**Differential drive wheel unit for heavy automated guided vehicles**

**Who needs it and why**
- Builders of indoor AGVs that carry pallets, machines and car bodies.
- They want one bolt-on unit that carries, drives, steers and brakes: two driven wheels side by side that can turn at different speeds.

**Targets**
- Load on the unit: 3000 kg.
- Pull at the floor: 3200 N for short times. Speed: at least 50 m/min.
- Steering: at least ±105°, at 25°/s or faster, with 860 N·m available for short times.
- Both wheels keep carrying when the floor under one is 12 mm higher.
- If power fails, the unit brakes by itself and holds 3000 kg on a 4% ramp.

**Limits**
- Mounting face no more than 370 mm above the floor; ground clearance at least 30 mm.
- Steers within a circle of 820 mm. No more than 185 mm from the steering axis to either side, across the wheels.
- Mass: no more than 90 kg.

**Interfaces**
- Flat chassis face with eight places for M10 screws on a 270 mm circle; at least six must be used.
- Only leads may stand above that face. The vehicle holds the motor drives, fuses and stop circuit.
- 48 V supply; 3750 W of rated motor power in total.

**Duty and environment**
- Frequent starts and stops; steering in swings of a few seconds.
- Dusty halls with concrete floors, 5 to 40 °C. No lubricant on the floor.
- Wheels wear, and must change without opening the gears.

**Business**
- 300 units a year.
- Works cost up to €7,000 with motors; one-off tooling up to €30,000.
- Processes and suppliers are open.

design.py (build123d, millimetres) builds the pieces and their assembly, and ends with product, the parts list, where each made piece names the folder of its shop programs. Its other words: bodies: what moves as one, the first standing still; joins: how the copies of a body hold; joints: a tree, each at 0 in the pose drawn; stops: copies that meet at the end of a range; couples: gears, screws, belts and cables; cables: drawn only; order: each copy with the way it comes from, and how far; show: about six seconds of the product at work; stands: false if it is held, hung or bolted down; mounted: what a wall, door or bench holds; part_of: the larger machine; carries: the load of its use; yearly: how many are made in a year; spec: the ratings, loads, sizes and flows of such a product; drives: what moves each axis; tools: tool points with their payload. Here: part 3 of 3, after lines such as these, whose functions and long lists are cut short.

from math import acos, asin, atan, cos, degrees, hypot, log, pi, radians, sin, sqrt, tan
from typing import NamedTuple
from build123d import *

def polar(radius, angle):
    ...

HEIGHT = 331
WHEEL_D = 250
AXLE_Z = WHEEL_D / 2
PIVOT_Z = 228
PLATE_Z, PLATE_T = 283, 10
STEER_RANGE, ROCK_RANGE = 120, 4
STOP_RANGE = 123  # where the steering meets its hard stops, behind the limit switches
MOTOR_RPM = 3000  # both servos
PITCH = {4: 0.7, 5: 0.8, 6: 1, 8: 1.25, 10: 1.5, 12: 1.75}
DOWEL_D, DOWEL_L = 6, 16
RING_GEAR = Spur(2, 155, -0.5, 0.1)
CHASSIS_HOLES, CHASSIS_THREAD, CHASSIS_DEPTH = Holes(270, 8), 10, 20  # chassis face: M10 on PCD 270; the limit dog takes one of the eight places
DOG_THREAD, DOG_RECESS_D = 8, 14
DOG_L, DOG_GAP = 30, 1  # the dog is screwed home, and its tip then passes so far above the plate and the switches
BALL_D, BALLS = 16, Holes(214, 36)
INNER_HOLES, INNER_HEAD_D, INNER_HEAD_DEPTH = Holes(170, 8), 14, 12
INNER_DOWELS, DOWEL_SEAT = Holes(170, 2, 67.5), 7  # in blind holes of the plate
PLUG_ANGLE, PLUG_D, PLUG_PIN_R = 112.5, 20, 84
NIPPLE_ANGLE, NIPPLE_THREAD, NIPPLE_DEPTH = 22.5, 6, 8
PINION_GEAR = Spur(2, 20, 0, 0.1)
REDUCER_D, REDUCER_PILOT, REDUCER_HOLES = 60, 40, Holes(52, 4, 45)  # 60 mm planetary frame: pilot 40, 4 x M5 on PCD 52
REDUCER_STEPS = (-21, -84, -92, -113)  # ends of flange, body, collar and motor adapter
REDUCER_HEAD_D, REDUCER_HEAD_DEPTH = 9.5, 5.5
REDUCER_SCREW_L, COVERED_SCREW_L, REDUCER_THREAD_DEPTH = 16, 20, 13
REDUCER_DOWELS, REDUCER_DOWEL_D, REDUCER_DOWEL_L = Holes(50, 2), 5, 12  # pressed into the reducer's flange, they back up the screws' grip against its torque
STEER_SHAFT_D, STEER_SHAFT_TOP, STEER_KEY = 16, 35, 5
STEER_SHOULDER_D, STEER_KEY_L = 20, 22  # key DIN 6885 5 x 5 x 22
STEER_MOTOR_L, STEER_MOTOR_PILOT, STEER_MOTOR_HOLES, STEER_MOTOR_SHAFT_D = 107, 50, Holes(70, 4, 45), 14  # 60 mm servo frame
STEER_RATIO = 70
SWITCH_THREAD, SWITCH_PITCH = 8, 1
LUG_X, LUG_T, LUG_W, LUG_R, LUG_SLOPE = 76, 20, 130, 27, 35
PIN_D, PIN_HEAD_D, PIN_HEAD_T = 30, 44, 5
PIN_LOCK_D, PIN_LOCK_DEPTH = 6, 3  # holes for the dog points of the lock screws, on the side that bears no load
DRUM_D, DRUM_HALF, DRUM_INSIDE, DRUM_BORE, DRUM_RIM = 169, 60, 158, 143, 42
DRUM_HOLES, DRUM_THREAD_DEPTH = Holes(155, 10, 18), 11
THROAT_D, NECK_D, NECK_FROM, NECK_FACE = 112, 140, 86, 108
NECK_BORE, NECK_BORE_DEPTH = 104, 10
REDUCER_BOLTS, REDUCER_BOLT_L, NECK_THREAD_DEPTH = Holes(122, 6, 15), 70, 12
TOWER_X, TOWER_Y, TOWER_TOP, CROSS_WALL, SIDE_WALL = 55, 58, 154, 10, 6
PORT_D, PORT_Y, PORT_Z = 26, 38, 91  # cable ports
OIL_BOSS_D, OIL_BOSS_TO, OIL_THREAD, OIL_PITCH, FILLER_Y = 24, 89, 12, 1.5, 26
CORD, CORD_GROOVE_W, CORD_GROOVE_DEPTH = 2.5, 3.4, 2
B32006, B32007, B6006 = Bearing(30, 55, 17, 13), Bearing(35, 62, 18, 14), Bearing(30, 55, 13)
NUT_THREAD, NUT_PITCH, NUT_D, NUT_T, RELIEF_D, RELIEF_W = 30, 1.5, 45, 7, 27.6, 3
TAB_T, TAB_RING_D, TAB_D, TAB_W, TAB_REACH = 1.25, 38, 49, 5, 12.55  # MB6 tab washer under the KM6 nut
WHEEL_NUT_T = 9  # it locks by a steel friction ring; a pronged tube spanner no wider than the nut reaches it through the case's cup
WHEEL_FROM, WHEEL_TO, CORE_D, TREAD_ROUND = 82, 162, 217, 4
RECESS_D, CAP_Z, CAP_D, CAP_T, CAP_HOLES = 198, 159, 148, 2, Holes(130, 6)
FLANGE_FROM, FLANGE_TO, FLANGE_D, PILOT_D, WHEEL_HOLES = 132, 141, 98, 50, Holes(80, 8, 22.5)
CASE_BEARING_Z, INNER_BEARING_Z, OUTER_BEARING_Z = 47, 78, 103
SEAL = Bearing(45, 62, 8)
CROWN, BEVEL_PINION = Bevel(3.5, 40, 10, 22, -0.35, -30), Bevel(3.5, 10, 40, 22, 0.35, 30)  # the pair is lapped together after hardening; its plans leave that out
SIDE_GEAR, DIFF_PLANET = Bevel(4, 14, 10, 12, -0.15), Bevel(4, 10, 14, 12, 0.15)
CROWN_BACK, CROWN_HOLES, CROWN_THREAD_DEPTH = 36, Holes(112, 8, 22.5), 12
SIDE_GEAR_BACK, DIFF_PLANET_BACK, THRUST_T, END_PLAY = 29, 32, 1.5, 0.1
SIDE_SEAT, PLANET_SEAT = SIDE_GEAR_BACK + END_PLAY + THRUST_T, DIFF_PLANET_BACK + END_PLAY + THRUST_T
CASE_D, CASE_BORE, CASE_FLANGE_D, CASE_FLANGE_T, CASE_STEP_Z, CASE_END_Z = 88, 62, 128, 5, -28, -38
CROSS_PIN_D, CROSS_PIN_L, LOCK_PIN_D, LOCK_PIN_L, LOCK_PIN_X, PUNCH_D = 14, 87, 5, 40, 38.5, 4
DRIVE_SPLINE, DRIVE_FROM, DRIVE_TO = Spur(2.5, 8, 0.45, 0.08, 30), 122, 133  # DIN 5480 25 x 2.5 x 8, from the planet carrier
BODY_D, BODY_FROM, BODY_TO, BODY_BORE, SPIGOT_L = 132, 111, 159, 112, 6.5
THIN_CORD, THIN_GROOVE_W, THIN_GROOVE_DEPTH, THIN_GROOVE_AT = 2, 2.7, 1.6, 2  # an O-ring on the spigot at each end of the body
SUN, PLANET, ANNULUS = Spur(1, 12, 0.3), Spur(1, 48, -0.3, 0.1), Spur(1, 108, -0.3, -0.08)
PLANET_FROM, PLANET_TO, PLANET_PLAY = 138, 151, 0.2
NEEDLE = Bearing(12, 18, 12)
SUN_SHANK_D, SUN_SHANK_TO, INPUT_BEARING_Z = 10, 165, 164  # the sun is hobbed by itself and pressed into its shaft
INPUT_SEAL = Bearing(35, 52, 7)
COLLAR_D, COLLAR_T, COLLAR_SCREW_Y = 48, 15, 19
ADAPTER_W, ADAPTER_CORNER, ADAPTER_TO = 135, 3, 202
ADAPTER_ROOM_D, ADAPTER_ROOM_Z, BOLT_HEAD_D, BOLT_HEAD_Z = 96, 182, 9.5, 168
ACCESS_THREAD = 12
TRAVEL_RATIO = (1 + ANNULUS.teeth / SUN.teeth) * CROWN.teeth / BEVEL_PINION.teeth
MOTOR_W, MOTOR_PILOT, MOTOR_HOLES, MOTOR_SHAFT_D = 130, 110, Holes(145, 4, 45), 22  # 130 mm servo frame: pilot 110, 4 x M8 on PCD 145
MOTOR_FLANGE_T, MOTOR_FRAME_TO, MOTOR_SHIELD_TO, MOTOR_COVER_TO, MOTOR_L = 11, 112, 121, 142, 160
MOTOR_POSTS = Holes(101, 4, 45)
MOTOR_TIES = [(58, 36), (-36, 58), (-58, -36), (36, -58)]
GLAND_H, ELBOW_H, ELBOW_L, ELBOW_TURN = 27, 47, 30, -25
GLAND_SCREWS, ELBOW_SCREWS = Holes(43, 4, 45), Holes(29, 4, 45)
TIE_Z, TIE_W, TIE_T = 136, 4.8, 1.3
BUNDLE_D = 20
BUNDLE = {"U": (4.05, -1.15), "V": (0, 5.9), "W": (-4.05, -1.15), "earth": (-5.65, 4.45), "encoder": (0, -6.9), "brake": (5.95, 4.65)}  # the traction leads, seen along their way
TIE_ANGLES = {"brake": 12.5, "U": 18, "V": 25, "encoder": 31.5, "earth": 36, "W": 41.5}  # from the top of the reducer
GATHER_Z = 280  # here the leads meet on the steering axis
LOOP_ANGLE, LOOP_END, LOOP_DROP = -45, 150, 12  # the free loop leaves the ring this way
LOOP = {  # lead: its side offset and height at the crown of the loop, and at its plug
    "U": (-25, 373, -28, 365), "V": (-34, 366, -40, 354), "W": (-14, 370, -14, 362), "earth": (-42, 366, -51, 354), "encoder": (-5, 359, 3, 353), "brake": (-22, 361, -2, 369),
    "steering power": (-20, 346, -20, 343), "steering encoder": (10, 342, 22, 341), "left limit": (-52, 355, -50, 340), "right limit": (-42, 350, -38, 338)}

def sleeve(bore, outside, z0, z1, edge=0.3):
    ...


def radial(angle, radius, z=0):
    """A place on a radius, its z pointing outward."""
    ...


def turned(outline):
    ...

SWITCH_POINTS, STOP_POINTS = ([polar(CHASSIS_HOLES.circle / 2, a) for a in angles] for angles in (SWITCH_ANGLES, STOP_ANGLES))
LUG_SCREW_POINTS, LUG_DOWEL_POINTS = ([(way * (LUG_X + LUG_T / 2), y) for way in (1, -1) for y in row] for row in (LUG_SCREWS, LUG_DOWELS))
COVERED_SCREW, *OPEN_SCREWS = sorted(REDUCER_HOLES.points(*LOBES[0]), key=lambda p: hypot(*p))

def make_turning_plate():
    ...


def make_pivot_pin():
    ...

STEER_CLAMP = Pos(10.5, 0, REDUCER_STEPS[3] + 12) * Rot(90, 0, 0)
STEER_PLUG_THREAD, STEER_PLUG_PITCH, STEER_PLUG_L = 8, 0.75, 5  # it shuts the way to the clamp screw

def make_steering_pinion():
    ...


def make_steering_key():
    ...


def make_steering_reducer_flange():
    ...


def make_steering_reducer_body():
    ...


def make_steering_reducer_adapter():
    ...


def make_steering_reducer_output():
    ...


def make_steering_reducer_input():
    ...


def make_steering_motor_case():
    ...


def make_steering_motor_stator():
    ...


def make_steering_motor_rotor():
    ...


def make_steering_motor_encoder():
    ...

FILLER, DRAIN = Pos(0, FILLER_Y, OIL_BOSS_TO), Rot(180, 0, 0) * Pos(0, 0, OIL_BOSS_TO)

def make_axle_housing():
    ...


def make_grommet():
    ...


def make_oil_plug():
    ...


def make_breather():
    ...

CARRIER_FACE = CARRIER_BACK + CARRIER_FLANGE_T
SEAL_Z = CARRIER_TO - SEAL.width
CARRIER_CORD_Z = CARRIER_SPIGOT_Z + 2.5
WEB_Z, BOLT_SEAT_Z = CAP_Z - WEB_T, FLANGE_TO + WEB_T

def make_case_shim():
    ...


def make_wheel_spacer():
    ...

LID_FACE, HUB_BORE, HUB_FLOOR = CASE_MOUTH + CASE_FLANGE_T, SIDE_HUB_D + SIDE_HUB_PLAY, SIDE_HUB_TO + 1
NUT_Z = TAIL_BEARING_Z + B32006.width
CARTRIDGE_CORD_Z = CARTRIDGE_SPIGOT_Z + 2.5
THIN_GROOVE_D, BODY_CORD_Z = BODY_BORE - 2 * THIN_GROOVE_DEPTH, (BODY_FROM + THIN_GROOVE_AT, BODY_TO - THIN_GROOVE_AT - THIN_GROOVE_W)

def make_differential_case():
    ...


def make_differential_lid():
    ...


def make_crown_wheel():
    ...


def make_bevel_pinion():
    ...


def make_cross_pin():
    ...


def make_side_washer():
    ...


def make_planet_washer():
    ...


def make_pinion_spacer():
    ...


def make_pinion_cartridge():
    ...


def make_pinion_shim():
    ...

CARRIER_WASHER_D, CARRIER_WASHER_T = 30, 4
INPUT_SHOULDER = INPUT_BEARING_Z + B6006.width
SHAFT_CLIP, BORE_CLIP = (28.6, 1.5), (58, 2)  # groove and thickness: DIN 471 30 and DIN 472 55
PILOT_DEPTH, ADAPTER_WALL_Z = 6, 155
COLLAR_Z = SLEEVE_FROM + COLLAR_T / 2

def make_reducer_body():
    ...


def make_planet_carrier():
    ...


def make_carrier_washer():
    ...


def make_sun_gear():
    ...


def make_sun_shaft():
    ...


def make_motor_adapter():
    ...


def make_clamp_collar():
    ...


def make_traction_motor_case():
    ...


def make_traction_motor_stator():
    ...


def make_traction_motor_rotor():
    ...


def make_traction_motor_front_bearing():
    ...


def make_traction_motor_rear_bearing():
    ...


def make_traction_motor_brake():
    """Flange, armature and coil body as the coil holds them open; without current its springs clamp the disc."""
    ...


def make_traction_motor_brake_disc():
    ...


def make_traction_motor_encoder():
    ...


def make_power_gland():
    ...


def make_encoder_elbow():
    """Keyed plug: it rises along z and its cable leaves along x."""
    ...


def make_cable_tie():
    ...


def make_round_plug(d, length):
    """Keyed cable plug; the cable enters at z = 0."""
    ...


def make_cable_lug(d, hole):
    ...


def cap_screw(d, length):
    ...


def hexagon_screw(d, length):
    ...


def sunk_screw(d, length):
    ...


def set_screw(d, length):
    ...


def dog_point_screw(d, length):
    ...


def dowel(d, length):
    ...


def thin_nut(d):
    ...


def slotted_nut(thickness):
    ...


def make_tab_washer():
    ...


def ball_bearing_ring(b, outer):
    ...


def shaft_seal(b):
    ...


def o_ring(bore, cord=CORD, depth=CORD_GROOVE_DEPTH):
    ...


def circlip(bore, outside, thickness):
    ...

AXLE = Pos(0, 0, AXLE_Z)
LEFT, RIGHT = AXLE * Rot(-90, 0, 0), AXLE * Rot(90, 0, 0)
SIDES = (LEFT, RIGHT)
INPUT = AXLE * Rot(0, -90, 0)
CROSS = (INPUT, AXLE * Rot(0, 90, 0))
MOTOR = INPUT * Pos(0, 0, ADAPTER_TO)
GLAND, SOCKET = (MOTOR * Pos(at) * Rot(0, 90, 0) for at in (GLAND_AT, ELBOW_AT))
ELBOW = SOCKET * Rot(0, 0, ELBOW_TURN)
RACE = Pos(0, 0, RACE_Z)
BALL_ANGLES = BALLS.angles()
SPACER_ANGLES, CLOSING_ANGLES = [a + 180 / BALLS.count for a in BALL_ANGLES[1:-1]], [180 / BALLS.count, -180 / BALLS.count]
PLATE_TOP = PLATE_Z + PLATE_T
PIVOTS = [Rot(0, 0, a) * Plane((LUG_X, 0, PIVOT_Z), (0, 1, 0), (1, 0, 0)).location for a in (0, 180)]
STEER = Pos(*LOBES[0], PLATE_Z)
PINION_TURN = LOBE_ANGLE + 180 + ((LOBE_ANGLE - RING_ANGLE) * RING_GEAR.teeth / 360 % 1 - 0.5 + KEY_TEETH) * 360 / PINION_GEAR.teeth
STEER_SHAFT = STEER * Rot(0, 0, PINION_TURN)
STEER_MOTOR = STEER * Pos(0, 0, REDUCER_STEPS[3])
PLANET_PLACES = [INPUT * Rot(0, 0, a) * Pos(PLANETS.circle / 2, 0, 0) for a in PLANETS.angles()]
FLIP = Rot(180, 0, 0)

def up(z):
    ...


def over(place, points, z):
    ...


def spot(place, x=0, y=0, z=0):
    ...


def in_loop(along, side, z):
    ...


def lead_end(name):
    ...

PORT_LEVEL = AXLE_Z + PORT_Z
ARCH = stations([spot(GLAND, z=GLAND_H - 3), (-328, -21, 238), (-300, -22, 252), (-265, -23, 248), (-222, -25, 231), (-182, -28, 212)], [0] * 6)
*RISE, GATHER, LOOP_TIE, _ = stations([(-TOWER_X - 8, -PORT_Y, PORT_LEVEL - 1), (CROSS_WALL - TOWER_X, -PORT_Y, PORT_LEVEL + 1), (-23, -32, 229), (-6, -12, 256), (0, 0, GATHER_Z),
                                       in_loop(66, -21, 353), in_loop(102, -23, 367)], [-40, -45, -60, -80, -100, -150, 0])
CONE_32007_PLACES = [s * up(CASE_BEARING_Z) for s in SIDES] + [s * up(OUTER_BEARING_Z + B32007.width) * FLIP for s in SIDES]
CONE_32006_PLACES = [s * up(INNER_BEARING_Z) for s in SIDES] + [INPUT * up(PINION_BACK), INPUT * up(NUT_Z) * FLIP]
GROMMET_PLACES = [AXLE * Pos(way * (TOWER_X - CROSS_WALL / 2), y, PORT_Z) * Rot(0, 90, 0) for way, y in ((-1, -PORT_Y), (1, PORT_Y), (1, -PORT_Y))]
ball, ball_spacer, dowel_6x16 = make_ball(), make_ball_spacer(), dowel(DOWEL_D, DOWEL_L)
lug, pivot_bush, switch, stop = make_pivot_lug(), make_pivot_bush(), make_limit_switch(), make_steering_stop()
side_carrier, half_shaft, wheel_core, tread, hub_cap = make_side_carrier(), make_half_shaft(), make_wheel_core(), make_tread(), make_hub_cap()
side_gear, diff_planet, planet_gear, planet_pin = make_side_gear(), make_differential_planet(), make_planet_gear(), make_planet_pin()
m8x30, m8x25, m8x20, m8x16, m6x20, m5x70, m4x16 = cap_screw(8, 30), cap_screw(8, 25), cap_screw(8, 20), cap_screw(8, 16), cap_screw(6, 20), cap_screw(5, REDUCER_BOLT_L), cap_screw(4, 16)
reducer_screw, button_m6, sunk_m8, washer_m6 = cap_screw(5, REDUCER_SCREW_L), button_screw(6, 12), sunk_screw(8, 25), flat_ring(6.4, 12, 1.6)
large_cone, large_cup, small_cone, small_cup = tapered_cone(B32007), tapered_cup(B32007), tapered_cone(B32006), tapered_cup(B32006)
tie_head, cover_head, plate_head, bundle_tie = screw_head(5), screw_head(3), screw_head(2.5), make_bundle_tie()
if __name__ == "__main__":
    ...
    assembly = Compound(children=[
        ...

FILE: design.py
        up(PLATE_Z) * make_turning_plate(),  # Turning plate-1
        *[p * dowel_6x16 for p in over(up(PLATE_TOP), INNER_DOWELS.points(), -DOWEL_SEAT) + over(up(PLATE_Z), LUG_DOWEL_POINTS, -DOWEL_L / 2)],  # Dowel
        *[p * dowel(REDUCER_DOWEL_D, REDUCER_DOWEL_L) for p in over(STEER, REDUCER_DOWELS.points(), -REDUCER_DOWEL_L / 2)],  # Reducer dowel
        *[p * stop for p in over(up(PLATE_TOP), STOP_POINTS, 0)],  # Steering stop
        *[p * lug for p in PIVOTS],  # Pivot lug
        *[p * sunk_m8 for p in over(up(PLATE_TOP), LUG_SCREW_POINTS, -0.2)],  # Lug screw
        PIVOTS[1] * make_pivot_pin(),  # Pivot pin-1
        *[p * radial(-LUG_SLOPE, PIN_D / 2 - PIN_LOCK_DEPTH + 12, LUG_T / 2) * dog_point_screw(8, 12) for p in PIVOTS],  # Pin lock screw
        *[p * switch for p in over(up(PLATE_TOP), SWITCH_POINTS, 0)],  # Limit switch
        *[p * thin_nut(SWITCH_THREAD) for p in over(up(PLATE_Z), SWITCH_POINTS, -4)],  # Switch nut
        STEER * make_steering_reducer_flange(),  # Steering reducer flange-1
        STEER * make_steering_reducer_body(),  # Steering reducer body-1
        STEER * make_steering_reducer_adapter(),  # Steering reducer adapter-1
        STEER * make_steering_reducer_input(),  # Steering reducer input-1
        STEER * STEER_CLAMP * up(3) * cap_screw(4, 10),  # Steering clamp screw-1
        STEER * STEER_CLAMP * up(REDUCER_D / 2) * set_screw(STEER_PLUG_THREAD, STEER_PLUG_L),  # Steering reducer plug-1
        STEER_SHAFT * make_steering_reducer_output(),  # Steering reducer output-1
        *[Pos(x, y, PLATE_TOP - REDUCER_HEAD_DEPTH) * reducer_screw for x, y in OPEN_SCREWS],  # Steering reducer screw
        Pos(*COVERED_SCREW, PLATE_TOP) * hexagon_screw(5, COVERED_SCREW_L),  # Steering reducer bolt-1
        STEER_MOTOR * make_steering_motor_case(),  # Steering motor case-1
        STEER_MOTOR * make_steering_motor_stator(),  # Steering motor stator-1
        STEER_MOTOR * make_steering_motor_rotor(),  # Steering motor rotor-1
        STEER_MOTOR * make_steering_motor_encoder(),  # Steering motor encoder-1
        *[p * FLIP * m4x16 for p in over(STEER_MOTOR, STEER_MOTOR_HOLES.points(), -7)],  # Steering motor screw
        STEER_SHAFT * make_steering_key(),  # Steering key-1
        STEER_SHAFT * make_steering_pinion(),  # Steering pinion-1
        AXLE * make_axle_housing(),  # Axle housing-1
        *[p * pivot_bush for p in PIVOTS],  # Pivot bush
        *[p * make_grommet() for p in GROMMET_PLACES],  # Grommet
        AXLE * DRAIN * make_oil_plug(),  # Oil plug-1
        AXLE * FILLER * make_breather(),  # Breather-1
        *[s * side_carrier for s in SIDES],  # Side carrier
        *[s * up(CARRIER_CORD_Z + CORD_GROOVE_W / 2) * o_ring(DRUM_BORE) for s in SIDES],  # Carrier O-ring
        *[p * m6x20 for s in SIDES for p in over(s, DRUM_HOLES.points(), CARRIER_FACE)],  # Carrier screw
        *[s * up(DRUM_HALF) * make_case_shim() for s in SIDES],  # Case shim
        *[p * large_cone for p in CONE_32007_PLACES],  # Large bearing cone
        *[p * large_cup for p in CONE_32007_PLACES],  # Large bearing cup
        *[p * small_cone for p in CONE_32006_PLACES],  # Small bearing cone
        *[p * small_cup for p in CONE_32006_PLACES],  # Small bearing cup
        *[s * up(SEAL_Z) * shaft_seal(SEAL) for s in SIDES],  # Shaft seal
        *[s * half_shaft for s in SIDES],  # Half shaft
        *[s * make_wheel_spacer() for s in SIDES],  # Wheel spacer
        *[s * up(INNER_BEARING_Z) * FLIP * slotted_nut(WHEEL_NUT_T) for s in SIDES],  # Wheel bearing nut
        *[s * wheel_core for s in SIDES],  # Wheel core
        *[s * tread for s in SIDES],  # Tread
        *[p * m8x16 for s in SIDES for p in over(s, WHEEL_HOLES.points(), BOLT_SEAT_Z)],  # Wheel screw
        *[s * up(CAP_Z) * hub_cap for s in SIDES],  # Hub cap
        *[p * washer_m6 for s in SIDES for p in over(s, CAP_HOLES.points(), CAP_Z + CAP_T)],  # Cap washer
        *[p * button_m6 for s in SIDES for p in over(s, CAP_HOLES.points(), CAP_Z + CAP_T + 1.6)],  # Cap screw
        LEFT * make_differential_case(),  # Differential case-1
        LEFT * make_differential_lid(),  # Differential lid-1
        LEFT * make_crown_wheel(),  # Crown wheel-1
        *[p * m8x20 for p in over(LEFT, CROWN_HOLES.points(), LID_FACE)],  # Crown screw
        *[s * side_gear for s in SIDES],  # Side gear
        *[s * up(SIDE_SEAT - THRUST_T) * make_side_washer() for s in SIDES],  # Side washer
        *[p * diff_planet for p in CROSS],  # Differential planet
        *[p * up(PLANET_SEAT - THRUST_T) * make_planet_washer() for p in CROSS],  # Planet washer
        CROSS[1] * Rot(0, 0, 90) * make_cross_pin(),  # Cross pin-1
        LEFT * Pos(LOCK_PIN_X, 0, CASE_STEP_Z) * dowel(LOCK_PIN_D, LOCK_PIN_L),  # Lock pin-1
        INPUT * make_bevel_pinion(),  # Bevel pinion-1
        INPUT * up(NUT_Z) * make_tab_washer(),  # Tab washer-1
        INPUT * up(NUT_Z + TAB_T) * slotted_nut(NUT_T),  # Locknut-1
        INPUT * up(NECK_FACE) * make_pinion_shim(),  # Pinion shim-1
        INPUT * make_pinion_spacer(),  # Pinion spacer-1
        INPUT * make_pinion_cartridge(),  # Pinion cartridge-1
        INPUT * up(CARTRIDGE_CORD_Z + CORD_GROOVE_W / 2) * o_ring(NECK_BORE),  # Cartridge O-ring-1
        *[INPUT * up(z + THIN_GROOVE_W / 2) * o_ring(BODY_BORE, THIN_CORD, THIN_GROOVE_DEPTH) for z in BODY_CORD_Z],  # Body O-ring
        INPUT * make_planet_carrier(),  # Planet carrier-1
        INPUT * up(DRIVE_TO) * make_carrier_washer(),  # Carrier washer-1
        INPUT * up(DRIVE_TO + CARRIER_WASHER_T) * sunk_screw(6, 16),  # Carrier end screw-1
        *[p * Rot(0, 0, 180 / PLANET.teeth) * planet_gear for p in PLANET_PLACES],  # Planet gear
        *[p * turned(sleeve(NEEDLE.bore + 0.03, NEEDLE.outside, PLANET_FROM + 0.5, PLANET_FROM + 0.5 + NEEDLE.width)) for p in PLANET_PLACES],  # Needle bush
        *[p * planet_pin for p in PLANET_PLACES],  # Planet pin
        INPUT * make_reducer_body(),  # Reducer body-1
        INPUT * make_sun_gear(),  # Sun gear-1
        INPUT * make_sun_shaft(),  # Sun shaft-1
        INPUT * up(ADAPTER_WALL_Z) * shaft_seal(INPUT_SEAL),  # Input seal-1
        INPUT * up(INPUT_BEARING_Z) * ball_bearing_ring(B6006, False),  # Input bearing inner-1
        INPUT * up(INPUT_BEARING_Z) * ball_bearing_ring(B6006, True),  # Input bearing outer-1
        INPUT * up(INPUT_SHOULDER) * circlip(SHAFT_CLIP[0], 35, SHAFT_CLIP[1]),  # Shaft circlip-1
        INPUT * up(INPUT_SHOULDER) * circlip(49, *BORE_CLIP),  # Bore circlip-1
        INPUT * make_clamp_collar(),  # Clamp collar-1
        INPUT * Pos(-6, COLLAR_SCREW_Y, COLLAR_Z) * Rot(0, -90, 0) * cap_screw(6, 16),  # Clamp screw-1
        INPUT * make_motor_adapter(),  # Motor adapter-1
        INPUT * Pos(-ADAPTER_W / 2, COLLAR_SCREW_Y, COLLAR_Z) * Rot(0, -90, 0) * set_screw(ACCESS_THREAD, ACCESS_THREAD),  # Access plug-1
        *[p * m5x70 for p in over(INPUT, REDUCER_BOLTS.points(), BOLT_HEAD_Z)],  # Reducer bolt
        MOTOR * make_traction_motor_case(),  # Traction motor case-1
        MOTOR * make_traction_motor_stator(),  # Traction motor stator-1
        MOTOR * make_traction_motor_rotor(),  # Traction motor rotor-1
        MOTOR * make_traction_motor_front_bearing(),  # Traction motor front bearing-1
        MOTOR * make_traction_motor_rear_bearing(),  # Traction motor rear bearing-1
        MOTOR * make_traction_motor_brake(),  # Traction motor brake-1
        MOTOR * make_traction_motor_brake_disc(),  # Traction motor brake disc-1
        MOTOR * make_traction_motor_encoder(),  # Traction motor encoder-1
        *[p * tie_head for p in over(MOTOR, MOTOR_TIES, MOTOR_FRAME_TO + 4) + [q * FLIP for q in over(MOTOR, MOTOR_TIES, MOTOR_FLANGE_T)]],  # Traction motor tie screw
        *[p * cover_head for p in over(MOTOR, MOTOR_POSTS.points()[:3], MOTOR_COVER_TO)],  # Traction motor cover screw
        *[p * plate_head for p in over(GLAND, GLAND_SCREWS.points(), 0) + over(SOCKET, ELBOW_SCREWS.points(), 0)],  # Traction motor plate screw
        GLAND * make_power_gland(),  # Power gland-1
        ELBOW * make_encoder_elbow(),  # Encoder elbow-1
        *[p * m8x25 for p in over(MOTOR, MOTOR_HOLES.points(), MOTOR_FLANGE_T)],  # Traction motor screw
        INPUT * make_cable_tie(),  # Cable tie-1
        *[p * bundle_tie for p in (ARCH[2], ARCH[3], GATHER, LOOP_TIE)],  # Bundle tie
        *[lead_end(name) * make_cable_lug(9, 6.4) for name in "UVW"],  # Phase lug
        lead_end("earth") * make_cable_lug(5, 4.3),  # Earth lug-1
        *[lead_end(name) * make_round_plug(20, 38) for name in ("encoder", "steering encoder")],  # Encoder plug
        lead_end("steering power") * make_round_plug(21, 38),  # Steering power plug-1
        *[lead_end(name) * make_round_plug(10, 26) for name in ("left limit", "right limit")],  # Switch plug
        lead_end("brake") * make_round_plug(12, 28),  # Brake plug-1
    ])

# ---------------------------------------------------------------- Product

def copies(name, count, first=1):
    return [f"{name}-{k}" for k in range(first, first + count)]


def made(name, material, finish, **more):
    return {name: {"folder": name.lower().replace(" ", "_"), "material": material, "finish": finish, **more}}


def bought(name, what, finish="steel", **more):
    return {name: {"bought": what, "finish": finish, **more}}


def thread(d, start, end, male=False, pitch=None):
    return {"male": male, "d": d, "pitch": pitch or PITCH[d], "from": list(start), "to": list(end)}


def put(names, way=None, travel=0, **more):
    return {"put": [names] if isinstance(names, str) else names, **({"from": list(way), "travel": travel} if way else {}), **more}


def hinge(name, on, moves, at, axis, **more):
    return {"name": name, "type": "hinge", "on": on, "moves": moves, "at": list(at), "axis": list(axis), **more}


def cable(d, finish, *runs):
    """Each run is a body and the points that it carries."""
    held = [(body, Vector(p)) for body, *points in runs for p in points]
    ways = [((held[min(k + 1, len(held) - 1)][1] - p).normalized() if k < len(held) - 1 else Vector()) + ((p - held[k - 1][1]).normalized() if k else Vector()) for k, (_, p) in enumerate(held)]
    return {"d": d, "finish": finish, "through": [[body, [round(v, 1) for v in p], [round(v, 3) for v in way.normalized()]] for (body, p), way in zip(held, ways)]}


PX, MX, PY, MY, PZ, MZ = (1, 0, 0), (-1, 0, 0), (0, 1, 0), (0, -1, 0), (0, 0, 1), (0, 0, -1)
CRMO, CASE_STEEL, IRON, S355, C45, BRONZE = "alloy steel 42CrMo4", "case-hardening steel 16MnCr5", "ductile iron", "structural steel S355", "steel C45", "phosphor bronze"
BLACK, DARK = "black paint", "blackened steel"
TRACTION_SERVO = "servo motor 48 V 3.0 kW 80.5 A 10 N m 3000 rpm, 130 mm frame, plain shaft 22x35, with encoder and spring-applied brake 24 V 5 N m"
STEERING_SERVO = "servo motor 48 V 750 W 19.9 A 2.39 N m 3000 rpm, 60 mm frame, with absolute encoder"
STEERING_REDUCER = "high-torque planetary reducer 70:1, two stages, 60 mm frame, steel flange, 16 mm shaft on tapered rollers, 70 N m continuous, 150 N m and 8 kN radial short-time"

pieces = {
    **made("Outer ring", CRMO, "steel"), **made("Inner ring", CRMO, "steel"), **made("Filling plug", CRMO, "steel"),
    **made("Turning plate", S355, BLACK, threads=[thread(SWITCH_THREAD, (x, y, PLATE_T), (x, y, 0), pitch=SWITCH_PITCH) for x, y in SWITCH_POINTS]),
    **made("Pivot lug", S355, BLACK), **made("Pivot pin", CRMO, "steel"), **made("Pivot bush", BRONZE, "bronze"),
    **made("Steering pinion", CASE_STEEL, "#6b6762 steel"), **made("Steering stop", CRMO, "steel"),
    **made("Axle housing", IRON, BLACK), **made("Side carrier", IRON, BLACK), **made("Half shaft", CRMO, "steel"), **made("Wheel spacer", C45, "steel"),
    **made("Wheel core", IRON, "zinc steel"), **made("Tread", "rubber", "#e8cf9c rubber"), **made("Hub cap", "steel DC01", BLACK),
    **made("Differential case", C45, "steel"), **made("Differential lid", C45, "steel"), **made("Crown wheel", CASE_STEEL, "steel"), **made("Bevel pinion", CASE_STEEL, "steel"),
    **made("Side gear", CASE_STEEL, "steel"), **made("Differential planet", CASE_STEEL, "steel"), **made("Cross pin", CASE_STEEL, "steel"),
    **made("Side washer", BRONZE, "bronze"), **made("Planet washer", BRONZE, "bronze"), **made("Pinion spacer", C45, "steel"), **made("Pinion cartridge", C45, "zinc steel"),
    **made("Reducer body", CRMO, "#8a7d72 steel"), **made("Planet carrier", CRMO, "steel"), **made("Carrier washer", C45, "steel"), **made("Planet gear", CASE_STEEL, "steel"),
    **made("Planet pin", CASE_STEEL, "steel"), **made("Sun gear", CASE_STEEL, "steel"), **made("Sun shaft", CASE_STEEL, "steel"), **made("Motor adapter", "aluminium 6061-T6", "aluminium"),
    **made("Case shim", "steel DC01", "steel"), **made("Pinion shim", "steel DC01", "steel"),
    **bought("Limit dog", f"low-head socket screw DIN 7984 M{DOG_THREAD}x{DOG_L}, 10.9", DARK, threads=[thread(DOG_THREAD, (0, 0, 0), (0, 0, -DOG_L), True)]),
    **bought("Ball", f"BALL {BALL_D}"), **bought("Ball spacer", "ball spacer for 16 mm balls", "white plastic", material="PA6"),
    **bought("Closing spacer", "flat closing spacer for 16 mm balls", "white plastic", material="PA6"),
    **bought("Upper seal", "lip seal strip for slewing rings, NBR", "black rubber", material="rubber NBR"), **bought("Lower seal", "lip seal strip for slewing rings, lower, NBR", "black rubber", material="rubber NBR"),
    **bought("Plug pin", "ISO2338 6x30"), **bought("Dowel", "ISO2338 6x16"), **bought("Reducer dowel", f"ISO2338 {REDUCER_DOWEL_D}x{REDUCER_DOWEL_L}"), **bought("Lock pin", "spring pin ISO 8752 5x40", DARK, material="spring steel"),
    **bought("Grease nipple", "grease nipple DIN 71412 M6", "brass", material="brass C360", threads=[thread(NIPPLE_THREAD, (0, 0, 0), (0, 0, -5.5), True)]),
    **bought("Ring screw", "ISO4762 M8x30", DARK), **bought("Lug screw", "ISO10642 M8x25", DARK),
    **bought("Pin lock screw", "dog-point set screw ISO 4028 M8x12", DARK, threads=[thread(8, (0, 0, 0), (0, 0, -8), True)]),
    **bought("Limit switch", "inductive proximity switch M8x1, short body with side cable, flush, 24 V, NPN normally closed, 2 mm", grams=12, threads=[thread(SWITCH_THREAD, (0, 0, 0), (0, 0, -18), True, SWITCH_PITCH)]),
    **bought("Switch nut", "ISO4035 M8x1"),
    **bought("Steering reducer flange", STEERING_REDUCER, "zinc steel", grams=400, threads=[thread(5, (x, y, 0), (x, y, -REDUCER_THREAD_DEPTH)) for x, y in REDUCER_HOLES.points()]),
    **bought("Steering reducer body", STEERING_REDUCER, DARK, grams=430),
    **bought("Steering reducer adapter", STEERING_REDUCER, "aluminium", grams=170, threads=[thread(4, (x, y, REDUCER_STEPS[3]), (x, y, REDUCER_STEPS[3] + 10)) for x, y in STEER_MOTOR_HOLES.points()]
             + [thread(STEER_PLUG_THREAD, spot(STEER_CLAMP, z=REDUCER_D / 2), spot(STEER_CLAMP, z=REDUCER_D / 2 - 2 * STEER_PLUG_L), pitch=STEER_PLUG_PITCH)]),
    **bought("Steering reducer plug", "screw plug M8x0.75x5 with hexagon socket", "zinc steel", threads=[thread(STEER_PLUG_THREAD, (0, 0, 0), (0, 0, -STEER_PLUG_L), True, STEER_PLUG_PITCH)]),
    **bought("Steering reducer input", STEERING_REDUCER, grams=80, threads=[thread(4, spot(STEER_CLAMP, z=-0.6), spot(STEER_CLAMP, z=-10))]), **bought("Steering clamp screw", "ISO4762 M4x10", DARK),
    **bought("Steering reducer output", STEERING_REDUCER, grams=430, threads=[thread(5, (0, 0, STEER_SHAFT_TOP), (0, 0, STEER_SHAFT_TOP - 12))]),
    **bought("Steering reducer screw", f"ISO4762 M5x{REDUCER_SCREW_L}", DARK), **bought("Steering reducer bolt", f"ISO4017 M5x{COVERED_SCREW_L}", DARK),  # class 10.9 or better
    **bought("Steering motor screw", "ISO4762 M4x16", DARK),
    **bought("Steering motor case", STEERING_SERVO, BLACK, grams=560), **bought("Steering motor stator", STEERING_SERVO, "copper", grams=620),
    **bought("Steering motor rotor", STEERING_SERVO, grams=370), **bought("Steering motor encoder", STEERING_SERVO, "green plastic", grams=40),
    **bought("Steering key", f"parallel key DIN 6885 {STEER_KEY}x{STEER_KEY}x{STEER_KEY_L}", material=C45),
    **bought("Oil plug", "taper plug DIN 906 M12x1.5", DARK, material=C45, threads=[thread(OIL_THREAD, (0, 0, 0), (0, 0, -10), True, OIL_PITCH)]),
    **bought("Breather", "vent plug M12x1.5 taper, with baffle and sintered filter", "brass", material="brass C360", threads=[thread(OIL_THREAD, (0, 0, 1), (0, 0, -9), True, OIL_PITCH)]),
    **bought("Carrier O-ring", f"ORING {DRUM_BORE - 2 * CORD:g}x{CORD}", "black rubber", material="rubber NBR"), **bought("Cartridge O-ring", f"ORING {NECK_BORE - 2 * CORD:g}x{CORD}", "black rubber", material="rubber NBR"),
    **bought("Body O-ring", f"ORING {BODY_BORE - 2 * THIN_CORD}x{THIN_CORD}", "black rubber", material="rubber NBR"),
    **bought("Grommet", "cable sleeve 26x23x14, CR", "black rubber", material="rubber CR"),
    **bought("Carrier screw", "ISO4762 M6x20", DARK), **bought("Wheel screw", "ISO4762 M8x16", DARK), **bought("Crown screw", "ISO4762 M8x20", DARK),
    **bought("Large bearing cone", "tapered roller bearing 32007", grams=145), **bought("Large bearing cup", "tapered roller bearing 32007", grams=75),
    **bought("Small bearing cone", "tapered roller bearing 32006", grams=110), **bought("Small bearing cup", "tapered roller bearing 32006", grams=60),
    **bought("Shaft seal", "radial shaft seal 45x62x8 NBR", "black rubber", material="rubber NBR", grams=20), **bought("Input seal", "radial shaft seal 35x52x7 FKM", "black rubber", material="rubber FKM", grams=15),
    **bought("Wheel bearing nut", "self-locking slotted nut M30x1.5, 45x9, with steel friction ring", material=C45, threads=[thread(NUT_THREAD, (0, 0, 0), (0, 0, WHEEL_NUT_T), pitch=NUT_PITCH)]),
    **bought("Locknut", "slotted nut DIN 981 KM6, M30x1.5", material=C45, threads=[thread(NUT_THREAD, (0, 0, 0), (0, 0, NUT_T), pitch=NUT_PITCH)]),
    **bought("Tab washer", "tab washer DIN 5406 MB6", material="steel DC01"),
    **bought("Cap washer", "ISO7089 M6", "stainless steel"), **bought("Cap screw", "ISO7380 M6x12", "stainless steel"), **bought("Carrier end screw", "ISO10642 M6x16", DARK),
    **bought("Needle bush", "drawn cup needle bearing HK1212", grams=9),
    **bought("Input bearing inner", "ball bearing 6006-2RS", grams=45), **bought("Input bearing outer", "ball bearing 6006-2RS", grams=70),
    **bought("Shaft circlip", "circlip DIN 471 30x1.5", DARK, material="spring steel", flexible=True), **bought("Bore circlip", "circlip DIN 472 55x2", DARK, material="spring steel", flexible=True),
    **bought("Clamp collar", "clamp collar 28x48x15", DARK, material=C45, threads=[thread(6, (1, COLLAR_SCREW_Y, COLLAR_Z), (14, COLLAR_SCREW_Y, COLLAR_Z))]),
    **bought("Clamp screw", "ISO4762 M6x16", DARK), **bought("Access plug", "ISO4026 M12x12"), **bought("Reducer bolt", f"ISO4762 M5x{REDUCER_BOLT_L}", DARK),
    **bought("Traction motor case", TRACTION_SERVO, BLACK, grams=2250), **bought("Traction motor stator", TRACTION_SERVO, "copper", grams=3750), **bought("Traction motor rotor", TRACTION_SERVO, grams=2080),
    **bought("Traction motor front bearing", TRACTION_SERVO, grams=130), **bought("Traction motor rear bearing", TRACTION_SERVO, grams=105), **bought("Traction motor encoder", TRACTION_SERVO, "green plastic", grams=90),
    **bought("Traction motor brake", TRACTION_SERVO, grams=450), **bought("Traction motor brake disc", TRACTION_SERVO, DARK, grams=50),
    **bought("Traction motor tie screw", TRACTION_SERVO, "zinc steel"), **bought("Traction motor cover screw", TRACTION_SERVO, "zinc steel"), **bought("Traction motor plate screw", TRACTION_SERVO, "zinc steel"),
    **bought("Power gland", TRACTION_SERVO, "nickel", grams=90), **bought("Encoder elbow", TRACTION_SERVO, "black plastic", grams=40),
    **bought("Traction motor screw", "ISO4762 M8x25", DARK), **bought("Cable tie", "cable tie 4.8x500", "black plastic", material="PA6", flexible=True),
    **bought("Bundle tie", "cable tie 4.8x100", "black plastic", material="PA6", flexible=True),
    **bought("Phase lug", "crimp terminal lug 16 mm2 M6, 100 A", "tin", material="copper"), **bought("Earth lug", "crimp terminal lug 4 mm2 M4, earth", "tin", material="copper"),
    **bought("Encoder plug", "keyed round plug IP68, 7 pins, 5 A", "#1f74d0 plastic", material="PA6"), **bought("Steering power plug", "keyed round plug IP68, 4 pins, 48 V 30 A", "black plastic", material="PA6"),
    **bought("Switch plug", "keyed sensor plug M8, 3 pins", "black plastic", material="PA6"), **bought("Brake plug", "keyed round plug IP68, 2 pins, 24 V 2 A", "black plastic", material="PA6"),
}

TRACTION_MOTOR = ["Traction motor case-1", "Traction motor stator-1", "Traction motor front bearing-1", "Traction motor rear bearing-1", "Traction motor brake-1", "Traction motor encoder-1", "Power gland-1", "Encoder elbow-1",
                  *copies("Traction motor tie screw", 8), *copies("Traction motor cover screw", 3), *copies("Traction motor plate screw", 8)]
TRACTION_ROTOR = ["Traction motor rotor-1", "Traction motor brake disc-1"]
STEERING_MOTOR = ["Steering motor case-1", "Steering motor stator-1", "Steering motor encoder-1"]
STEERING_GEARBOX = ["Steering reducer flange-1", "Steering reducer body-1", "Steering reducer adapter-1"]
CARRIER_SCREWS = [copies("Carrier screw", DRUM_HOLES.count, 1 + k * DRUM_HOLES.count) for k in (0, 1)]
WHEEL_SCREWS = [copies("Wheel screw", WHEEL_HOLES.count, 1 + k * WHEEL_HOLES.count) for k in (0, 1)]
CAP_WASHERS, CAP_SCREWS = ([copies(name, CAP_HOLES.count, 1 + k * CAP_HOLES.count) for k in (0, 1)] for name in ("Cap washer", "Cap screw"))
LEAD_ENDS = [*copies("Phase lug", 3), "Earth lug-1", *copies("Encoder plug", 2), "Steering power plug-1", *copies("Switch plug", 2), "Brake plug-1"]


def wheel_body(n):
    return [*(f"{name}-{n}" for name in ("Half shaft", "Side gear", "Wheel spacer", "Wheel bearing nut", "Small bearing cone", "Wheel core", "Tread", "Hub cap")), f"Large bearing cone-{n + 2}",
            *WHEEL_SCREWS[n - 1], *CAP_WASHERS[n - 1], *CAP_SCREWS[n - 1]]


# Balls, spacers and rollers circle at about half the speed of their ring, and thrust washers float; each rides with one body
bodies = {
    "frame": ["Outer ring-1", "Limit dog-1", "Upper seal-1", "Bundle tie-4", *LEAD_ENDS],  # the lead ends hang free until they are wired into the vehicle
    "turntable": ["Inner ring-1", "Lower seal-1", *copies("Ball", BALLS.count), *copies("Ball spacer", len(SPACER_ANGLES)), *copies("Closing spacer", 2), "Filling plug-1", "Plug pin-1", "Grease nipple-1", *copies("Ring screw", INNER_HOLES.count),
                  "Turning plate-1", *copies("Dowel", 6), *copies("Pivot lug", 2), *copies("Lug screw", 8), "Pivot pin-1", *copies("Pin lock screw", 2), *copies("Limit switch", 2), *copies("Switch nut", 2),
                  *copies("Steering stop", 2), *copies("Reducer dowel", 2), *STEERING_GEARBOX, *STEERING_MOTOR, *copies("Steering reducer screw", 3), "Steering reducer bolt-1", "Steering reducer plug-1", *copies("Steering motor screw", 4)],
    "steering pinion": ["Steering pinion-1", "Steering reducer output-1", "Steering key-1"],
    "steering rotor": ["Steering motor rotor-1", "Steering reducer input-1", "Steering clamp screw-1"],
    "axle": ["Axle housing-1", *copies("Pivot bush", 2), *copies("Grommet", 3), "Oil plug-1", "Breather-1", *copies("Side carrier", 2), *copies("Carrier O-ring", 2), *CARRIER_SCREWS[0], *CARRIER_SCREWS[1], *copies("Case shim", 2),
             *copies("Large bearing cup", 4), *copies("Small bearing cup", 4), *copies("Shaft seal", 2), "Pinion cartridge-1", "Pinion shim-1", "Cartridge O-ring-1", *copies("Body O-ring", 2), "Reducer body-1",
             "Input seal-1", "Input bearing outer-1", "Bore circlip-1", "Motor adapter-1", "Access plug-1", *copies("Reducer bolt", REDUCER_BOLTS.count), *TRACTION_MOTOR, *copies("Traction motor screw", 4), "Cable tie-1", *copies("Bundle tie", 3)],
    "differential case": ["Differential case-1", "Differential lid-1", "Crown wheel-1", *copies("Crown screw", CROWN_HOLES.count), "Cross pin-1", "Lock pin-1", *copies("Large bearing cone", 2),
                          *copies("Side washer", 2), *copies("Planet washer", 2)],
    "left wheel": wheel_body(1),
    "right wheel": wheel_body(2),
    **{f"differential planet {n}": [f"Differential planet-{n}"] for n in (1, 2)},
    "pinion shaft": ["Bevel pinion-1", "Pinion spacer-1", *copies("Small bearing cone", 2, 3), "Tab washer-1", "Locknut-1", "Planet carrier-1", "Carrier washer-1", "Carrier end screw-1", *copies("Planet pin", 3)],
    **{f"planet {n}": [f"Planet gear-{n}", f"Needle bush-{n}"] for n in (1, 2, 3)},
    "traction rotor": ["Sun gear-1", "Sun shaft-1", "Input bearing inner-1", "Shaft circlip-1", "Clamp collar-1", "Clamp screw-1", *TRACTION_ROTOR],
}

joins = [
    ["Upper seal-1", "Outer ring-1", "press"], ["Lower seal-1", "Inner ring-1", "press"], ["Plug pin-1", "Inner ring-1", "press"],
    *[[d, "Turning plate-1", "press"] for d in copies("Dowel", 6) + copies("Steering stop", 2)], *[[d, "Steering reducer flange-1", "press"] for d in copies("Reducer dowel", 2)],
    ["Steering pinion-1", "Steering reducer output-1", "press"],
    ["Steering motor rotor-1", "Steering reducer input-1", "clamp"], *[[g, "Axle housing-1", "press"] for g in copies("Grommet", 3)],
    *[pair for n in (1, 2) for pair in (
        [f"Pivot bush-{n}", "Axle housing-1", "press"], [f"Tread-{n}", f"Wheel core-{n}", "overmould"], [f"Shaft seal-{n}", f"Side carrier-{n}", "press"],
        [f"Large bearing cup-{n + 2}", f"Side carrier-{n}", "press"], [f"Small bearing cup-{n}", f"Side carrier-{n}", "press"],
        [f"Large bearing cone-{n + 2}", f"Half shaft-{n}", "press"], [f"Small bearing cone-{n}", f"Half shaft-{n}", "press"],
        [f"Large bearing cup-{n}", f"Side carrier-{n}", "press"],
        [f"Small bearing cup-{n + 2}", "Pinion cartridge-1", "press"], [f"Small bearing cone-{n + 2}", "Bevel pinion-1", "press"])],
    ["Large bearing cone-1", "Differential lid-1", "press"], ["Large bearing cone-2", "Differential case-1", "press"], ["Lock pin-1", "Differential case-1", "press"],
    *[pair for n in (1, 2, 3) for pair in ([f"Needle bush-{n}", f"Planet gear-{n}", "press"], [f"Planet pin-{n}", "Planet carrier-1", "press"])],
    ["Sun gear-1", "Sun shaft-1", "press"], ["Input bearing inner-1", "Sun shaft-1", "press"], ["Input seal-1", "Motor adapter-1", "press"],
    ["Shaft circlip-1", "Sun shaft-1", "snap"], ["Bore circlip-1", "Motor adapter-1", "snap"],
    ["Clamp collar-1", "Sun shaft-1", "clamp"], ["Sun shaft-1", "Traction motor rotor-1", "clamp"], ["Cable tie-1", "Reducer body-1", "tie"],
]

CENTRE = spot(AXLE)
joints = [
    hinge("steer", "frame", "turntable", spot(RACE), PZ, range=[-STOP_RANGE, STOP_RANGE]),
    hinge("steering pinion", "turntable", "steering pinion", spot(STEER), PZ),
    hinge("steering rotor", "turntable", "steering rotor", spot(STEER_MOTOR), PZ),
    hinge("rock", "turntable", "axle", (0, 0, PIVOT_Z), PX, range=[-ROCK_RANGE, ROCK_RANGE], holds_by="load"),
    hinge("travel", "axle", "differential case", CENTRE, PY),
    # The wheels run in the side carriers; their angle is counted from the case, so that it is the differential's own
    hinge("left wheel", "differential case", "left wheel", CENTRE, PY),
    hinge("right wheel", "differential case", "right wheel", CENTRE, PY),
    hinge("differential planet 1", "differential case", "differential planet 1", CENTRE, MX),
    hinge("differential planet 2", "differential case", "differential planet 2", CENTRE, PX),
    hinge("pinion shaft", "axle", "pinion shaft", CENTRE, MX),
    *[hinge(f"planet {n}", "pinion shaft", f"planet {n}", spot(p, z=PLANET_FROM), MX) for n, p in enumerate(PLANET_PLACES, 1)],
    hinge("traction rotor", "axle", "traction rotor", spot(MOTOR), MX),
]

DIFF_RATIO, PLANET_RATIO = SIDE_GEAR.teeth / DIFF_PLANET.teeth, ANNULUS.teeth / PLANET.teeth
couples = [
    {"follows": "steering pinion", "drive": "steer", "ratio": RING_GEAR.teeth / PINION_GEAR.teeth, "between": ["Steering pinion-1", "Outer ring-1"]},
    {"follows": "steering rotor", "drive": "steering pinion", "ratio": STEER_RATIO, "between": ["Steering reducer input-1", "Steering reducer output-1"], "unit": True},
    {"follows": "pinion shaft", "drive": "travel", "ratio": -CROWN.teeth / BEVEL_PINION.teeth, "between": ["Bevel pinion-1", "Crown wheel-1"]},
    *[{"follows": f"planet {n}", "drive": "pinion shaft", "ratio": -PLANET_RATIO, "between": [f"Planet gear-{n}", "Reducer body-1"]} for n in (1, 2, 3)],
    {"follows": "traction rotor", "drive": "planet 1", "ratio": -(1 + ANNULUS.teeth / SUN.teeth) / PLANET_RATIO, "between": ["Sun gear-1", "Planet gear-1"]},
    *[{"follows": f"differential planet {n}", "drive": "left wheel", "ratio": -DIFF_RATIO, "between": [f"Differential planet-{n}", "Side gear-1"]} for n in (1, 2)],
    {"follows": "right wheel", "drive": "differential planet 1", "ratio": 1 / DIFF_RATIO, "between": ["Side gear-2", "Differential planet-1"]},
]


def inward(angle, length=1):
    return [round(-v, 4) for v in (*polar(length, angle), 0)]


# Balls and spacers go in through the filling hole and are pushed round the raceway, the farthest first.
ROLLING = sorted(((a + 180) % 360 - 180, f"{name}-{k}") for name, angles in (("Ball", BALL_ANGLES), ("Ball spacer", SPACER_ANGLES), ("Closing spacer", CLOSING_ANGLES)) for k, a in enumerate(angles, 1))
FILL_STEPS = [put(name, path=[inward(PLUG_ANGLE, 55), [0, 0, 35]], **({"turn": {"at": spot(RACE), "axis": list(PZ), "angle": -a}} if a else {})) for a, name in sorted(ROLLING, key=lambda r: -abs(r[0]))]


def bearing(size, n):
    # The cup is pressed into its seat and the cone onto its shaft before the two meet; they go in as a pair
    return [f"{size} bearing cone-{n}", f"{size} bearing cup-{n}"]


def side_group(n, out, back):
    return {"group": f"side {n}", "steps": [
        put(f"Side carrier-{n}"), put(bearing("Large", n + 2), out, 35), put(f"Shaft seal-{n}", out, 15), put(f"Half shaft-{n}", out, 125), put(f"Wheel spacer-{n}", back, 95),
        put(bearing("Small", n), back, 85), put(f"Wheel bearing nut-{n}", back, 70), put(f"Large bearing cup-{n}", back, 55), put(f"Case shim-{n}", back, 55), put(f"Carrier O-ring-{n}", back, 50)]}


def wheel_steps(n, out):
    return [{"group": f"wheel {n}", "steps": [put(f"Wheel core-{n}"), put(f"Tread-{n}", in_place="poured")]}, put(f"@wheel {n}", out, 70), put(WHEEL_SCREWS[n - 1], out, 35), put(f"Hub cap-{n}", out, 10), put(CAP_WASHERS[n - 1], out, 10), put(CAP_SCREWS[n - 1], out, 20)]


order = [
    {"group": "slewing bearing", "steps": [
        put("Inner ring-1"), put("Outer ring-1", PZ, 40), *FILL_STEPS, put("Filling plug-1", path=[inward(PLUG_ANGLE, 45), [0, 0, 35]]), put("Plug pin-1", PZ, 40),
        # The seal strips are pressed into their grooves all round and their ends glued
        put("Upper seal-1", in_place="wound"), put("Lower seal-1", in_place="wound"), put("Grease nipple-1", inward(NIPPLE_ANGLE), 15), put("Limit dog-1", PZ, 40)]},
    {"group": "steering gearmotor", "steps": [
        put([*STEERING_GEARBOX, "Steering reducer input-1", "Steering reducer output-1"]), put(copies("Reducer dowel", 2), PZ, 45), put([*STEERING_MOTOR, "Steering motor rotor-1"], MZ, 40),
        put(copies("Steering motor screw", 4), MZ, 125), put("Steering clamp screw-1", MY, 45), put("Steering reducer plug-1", MY, 10), put("Steering key-1", inward(PINION_TURN + 180), 10)]},
    {"group": "turntable", "steps": [
        put("Turning plate-1"), put(copies("Dowel", 2) + copies("Steering stop", 2), PZ, 15), put(copies("Dowel", 4, 3), MZ, 15), put(copies("Pivot lug", 2), MZ, 15), put(copies("Lug screw", 8), PZ, 30),
        put("@steering gearmotor", MZ, 40), put([*copies("Steering reducer screw", 3), "Steering reducer bolt-1"], PZ, 45), put("@slewing bearing", PZ, 35), put(copies("Ring screw", INNER_HOLES.count), PZ, 50),
        put("Steering pinion-1", PZ, 45), put(copies("Switch nut", 2), MZ, 15), put(copies("Limit switch", 2), MZ, 20)]},
    {"group": "differential", "steps": [
        put("Differential case-1"), put("Side washer-2", PY, 80), put("Side gear-2", PY, 80), put(copies("Planet washer", 2), PY, 60), put(copies("Differential planet", 2), PY, 70),
        put("Cross pin-1", PX, 110), put("Lock pin-1", MY, 80), put("Side gear-1", PY, 35), put("Side washer-1", PY, 20), put("Differential lid-1", PY, 20), put("Crown wheel-1", MY, 105),
        put(copies("Crown screw", CROWN_HOLES.count), PY, 45), put("Large bearing cone-1", PY, 25), put("Large bearing cone-2", MY, 25)]},
    *[{"group": f"planet {n}", "steps": [put(f"Planet gear-{n}"), put(f"Needle bush-{n}", MX, 20)]} for n in (1, 2, 3)],
    {"group": "pinion unit", "steps": [
        put("Bevel pinion-1"), put(bearing("Small", 3), MX, 65), put("Pinion spacer-1", MX, 50), put("Pinion cartridge-1", MX, 65), put(bearing("Small", 4), MX, 45),
        put("Tab washer-1", MX, 25), put("Locknut-1", MX, 25), put("Pinion shim-1", PX, 65), put("Cartridge O-ring-1", PX, 60), put("Body O-ring-1", MX, 25), put("Planet carrier-1", MX, 20), put("Carrier washer-1", MX, 15), put("Carrier end screw-1", MX, 25),
        *[step for n in (1, 2, 3) for step in (put(f"@planet {n}", MX, 25), put(f"Planet pin-{n}", MX, 35))]]},
    side_group(1, PY, MY), side_group(2, MY, PY),
    {"group": "sun", "steps": [put("Sun shaft-1"), put("Sun gear-1", PX, 20), put(["Input bearing inner-1", "Input bearing outer-1"], MX, 40), put("Shaft circlip-1", MX, 25)]},
    {"group": "adapter", "steps": [put("Motor adapter-1"), put("Input seal-1", PX, 15), put("@sun", MX, 70), put("Bore circlip-1", MX, 30), put("Clamp collar-1", MX, 25), put("Body O-ring-2", PX, 25)]},
    put("Axle housing-1"), put("Pivot bush-1", PX, 40), put("Pivot bush-2", MX, 80), put("Grommet-1", MX, 20), put(copies("Grommet", 2, 2), PX, 20), put("@pinion unit", MX, 70), put("@differential", PY, 135),
    put("@side 1", PY, 60), put(CARRIER_SCREWS[0], PY, 100), put("@side 2", MY, 60), put(CARRIER_SCREWS[1], MY, 100), put("Oil plug-1", MZ, 15), put("Breather-1", PZ, 80),
    put("Reducer body-1", MX, 50), put("@adapter", MX, 30), put(copies("Reducer bolt", REDUCER_BOLTS.count), MX, 110),
    put(TRACTION_MOTOR + TRACTION_ROTOR, MX, 45), put(copies("Traction motor screw", 4), MX, 180), put("Clamp screw-1", MZ, 85), put("Access plug-1", MZ, 15),
    put("@turntable", PZ, 230), put("Pivot pin-1", MX, 200),
    put("Pin lock screw-1", (0, *polar(1, -LUG_SLOPE)), 20), put("Pin lock screw-2", (0, *polar(1, 180 + LUG_SLOPE)), 20),
    *wheel_steps(1, PY), *wheel_steps(2, MY), put(LEAD_ENDS, inward(LOOP_ANGLE + 180), 30), put(["Cable tie-1", *copies("Bundle tie", 4)], in_place="tied"),
]


def loop(name):
    """Over the ring and into the lead's plug."""
    side, crown, end_side, end = LOOP[name]
    return [in_loop(102, side, crown), in_loop(LOOP_END - 14, end_side, end + 3), in_loop(LOOP_END, end_side, end)]


def through_port(y, dy, dz, beside):
    """A steering lead goes under the lug, through a port of the tower, past the pivot pin and up beside the traction bundle."""
    z = PORT_LEVEL + dz
    return [(TOWER_X + 8, y + dy, z - 1), (TOWER_X - CROSS_WALL, y + dy, z + 1), (26 - 0.6 * dz, 0.9 * y + dy, z + 14), (beside[0], beside[1] + 0.2 * y, GATHER_Z - 22), (*beside, GATHER_Z)]


def over_reducer(name, d):
    rows = ((-TIE_Z, BODY_D / 2 + 0.3, 0), (-BODY_FROM, NECK_D / 2 + 2, -1), (-LUG_X - 10, NECK_D / 2 + 13, -0.25 * TIE_ANGLES[name] + 6))
    points = [(x, y, AXLE_Z + z) for x, r, turn in rows for y, z in [polar(r + d / 2, 90 + TIE_ANGLES[name] + turn)]]
    return [(2 - BODY_TO, 0.85 * points[0][1] - 2, AXLE_Z + ADAPTER_W / 2 + d / 2 + 3), *points]


def in_bundle(name, places):
    return [spot(place, *BUNDLE[name]) for place in places]


def traction_lead(name, d, finish, start=None):
    return cable(d, finish, ("axle", *(start or in_bundle(name, ARCH)), *over_reducer(name, d), *in_bundle(name, [*RISE, GATHER])), ("frame", *in_bundle(name, [LOOP_TIE]), *loop(name)))


def steering_lead(name, d, finish, on_turntable, on_axle):
    return cable(d, finish, ("turntable", *on_turntable), ("axle", *on_axle), ("frame", *loop(name)))


SWITCH_TAILS = [(x, y, PLATE_TOP - 21.5) for x, y in SWITCH_POINTS]
# Supply and stop circuit. Both servo drives, the fuses, the safety relay, the contactor and the stop button are in the vehicle.
# The button makes the drives ramp to a stand with the steering still held; after 1 s the relay opens the contactor that feeds both drives, and the brake's 24 V.
#   48 V, 80.5 A, limited to 85 A, fuse 100 A: traction drive -> leads U, V, W (16 mm2 silicone, 180 C, about 100 A in the bundle) -> power gland -> traction motor.
#     The drive's I2t trip guards leads and winding, the fuse a short circuit. The 4 mm2 earth only bonds the case of a floating 48 V circuit.
#   24 V, 0.3 A, fuse 1 A: the traction drive's brake output -> safety relay -> brake plug -> 2 x 0.5 mm2 lead -> power gland -> brake.
#   48 V, limited to 19.4 A, fuse 25 A: steering drive -> steering power plug -> 4 x 2.5 mm2 cable -> steering motor.
#   5 V, 0.2 A each: the drives' encoder inputs -> encoder plugs -> shielded pairs -> traction encoder (at the elbow) and steering encoder.
#   24 V, 20 mA: the steering drive's two limit inputs -> switch plugs -> 3-core leads -> limit switches.
# The leads are tied together on the steering axis, so steering twists them and doesn't pull them. They are torsion cable, 1.5 m long, and the vehicle clamps them
# no nearer than 0.8 m to that tie, which makes 150 degrees a metre. They are drawn cut short above the ring
cables = [
    traction_lead("U", 8, "black rubber"),
    traction_lead("V", 8, "#d8232a rubber"),
    traction_lead("W", 8, "#1f66d0 rubber"),
    traction_lead("earth", 3.5, "#c6d32f rubber"),
    traction_lead("brake", 4, "black rubber"),
    cable(BUNDLE_D, "black rubber", ("axle", *[spot(place) for place in ARCH])),  # tape round the five leads
    traction_lead("encoder", 6, "black rubber", [spot(ELBOW, ELBOW_L, 0, ELBOW_H), (-300, -2, 222), (-265, -14, 228), (-222, -22, 216), (-184, -38, 203)]),
    steering_lead("steering power", 10, "black rubber", [spot(STEER_MOTOR, -9, REDUCER_D / 2 + 3.5, -22), (134, 79, 157), (116, 58, 187)], [(92, 40, 208), *through_port(PORT_Y, -3, 4, (16, 2))]),
    steering_lead("steering encoder", 6, "black rubber", [spot(STEER_MOTOR, -REDUCER_D / 2 - 13, 0, -88), (107, 49, 100), (106, 46, 150)], [(92, 42, 196), *through_port(PORT_Y, 1, -6.5, (10.5, 9.5))]),
    steering_lead("left limit", 3.5, "light grey plastic", [spot(Pos(SWITCH_TAILS[0]), x=-3.25), (112, 47, 264), (106, 48, 240)], [(96, 47, 222), *through_port(PORT_Y, 7, 1.5, (5, 12))]),
    steering_lead("right limit", 3.5, "black rubber", [spot(Pos(SWITCH_TAILS[1]), y=3.25), (-8, -100, 272), (35, -74, 264)], [(72, -62, 238), (74, -46, 219), *through_port(-PORT_Y, 0, 0, (11.5, -6))]),
]


def steer_to(angle, seconds):
    """Steering on the spot: the differential lets the two wheels roll opposite ways."""
    return {"move": {"steer": angle, "left wheel": round(-angle * (WHEEL_FROM + WHEEL_TO) / WHEEL_D)}, "seconds": seconds}


product = {
    "name": "Twin-wheel AGV steering drive with differential, 3000 kg",
    "yearly": 300,
    "pieces": pieces, "bodies": bodies, "joins": joins, "joints": joints, "couples": couples, "order": order,
    "stops": [{"joint": "rock", "at": way * ROCK_RANGE, "between": ["Axle housing-1", "Turning plate-1"]} for way in (1, -1)]
             + [{"joint": "steer", "at": way * STOP_RANGE, "between": [f"Steering stop-{n}", "Limit dog-1"]} for n, way in ((1, 1), (2, -1))],
    "drives": [
        # Each drive limits its servo's current to the peak listed, and that is the most that the gears see: 19.4 A in steering, 85 A in travel.
        # Steering on the spot at full load takes about 450 N m, which is 58 N m at the reducer; rated and peak are 111 and 148 N m there, for the seconds that a swing lasts.
        {"joint": "steer", "by": ["Steering motor stator-1", "Steering motor rotor-1"], "rated": 860, "peak": 1150, "speed": round(6 * MOTOR_RPM / STEER_RATIO * PINION_GEAR.teeth / RING_GEAR.teeth), "brake": False},
        {"joint": "travel", "by": ["Traction motor stator-1", "Traction motor rotor-1"], "rated": 380, "peak": 400, "speed": 6 * MOTOR_RPM / TRAVEL_RATIO, "brake": True},
    ],
    "tools": [{"on": "Outer ring-1", "at": [0, 0, HEIGHT], "payload_kg": 3000}],
    "carries": [{"on": ["Tread-1", "Tread-2"], "newtons": 29400, "way": list(PZ)}],
    "stands": False, "mounted": ["Outer ring-1"], "part_of": "automated guided vehicle",
    "cables": cables,
    "show": [{"move": {"travel": 300}, "seconds": 1}, steer_to(STEER_RANGE, 1.3), steer_to(-STEER_RANGE / 2, 1.6), steer_to(0, 0.6),
             {"move": {"travel": 420, "rock": ROCK_RANGE}, "seconds": 0.4}, {"move": {"travel": 600, "rock": -ROCK_RANGE}, "seconds": 0.7}, {"move": {"travel": 720, "rock": 0}, "seconds": 0.4}],
    "spec": {
        "grams": 70000,
        "volts": 48, "watts": 3750, "mates": [["Outer ring-1", f"PCD {CHASSIS_HOLES.circle}"]],
        "loads": [{"joint": "travel", "newton_metres": 400}, {"joint": "steer", "newton_metres": 860}]},
}
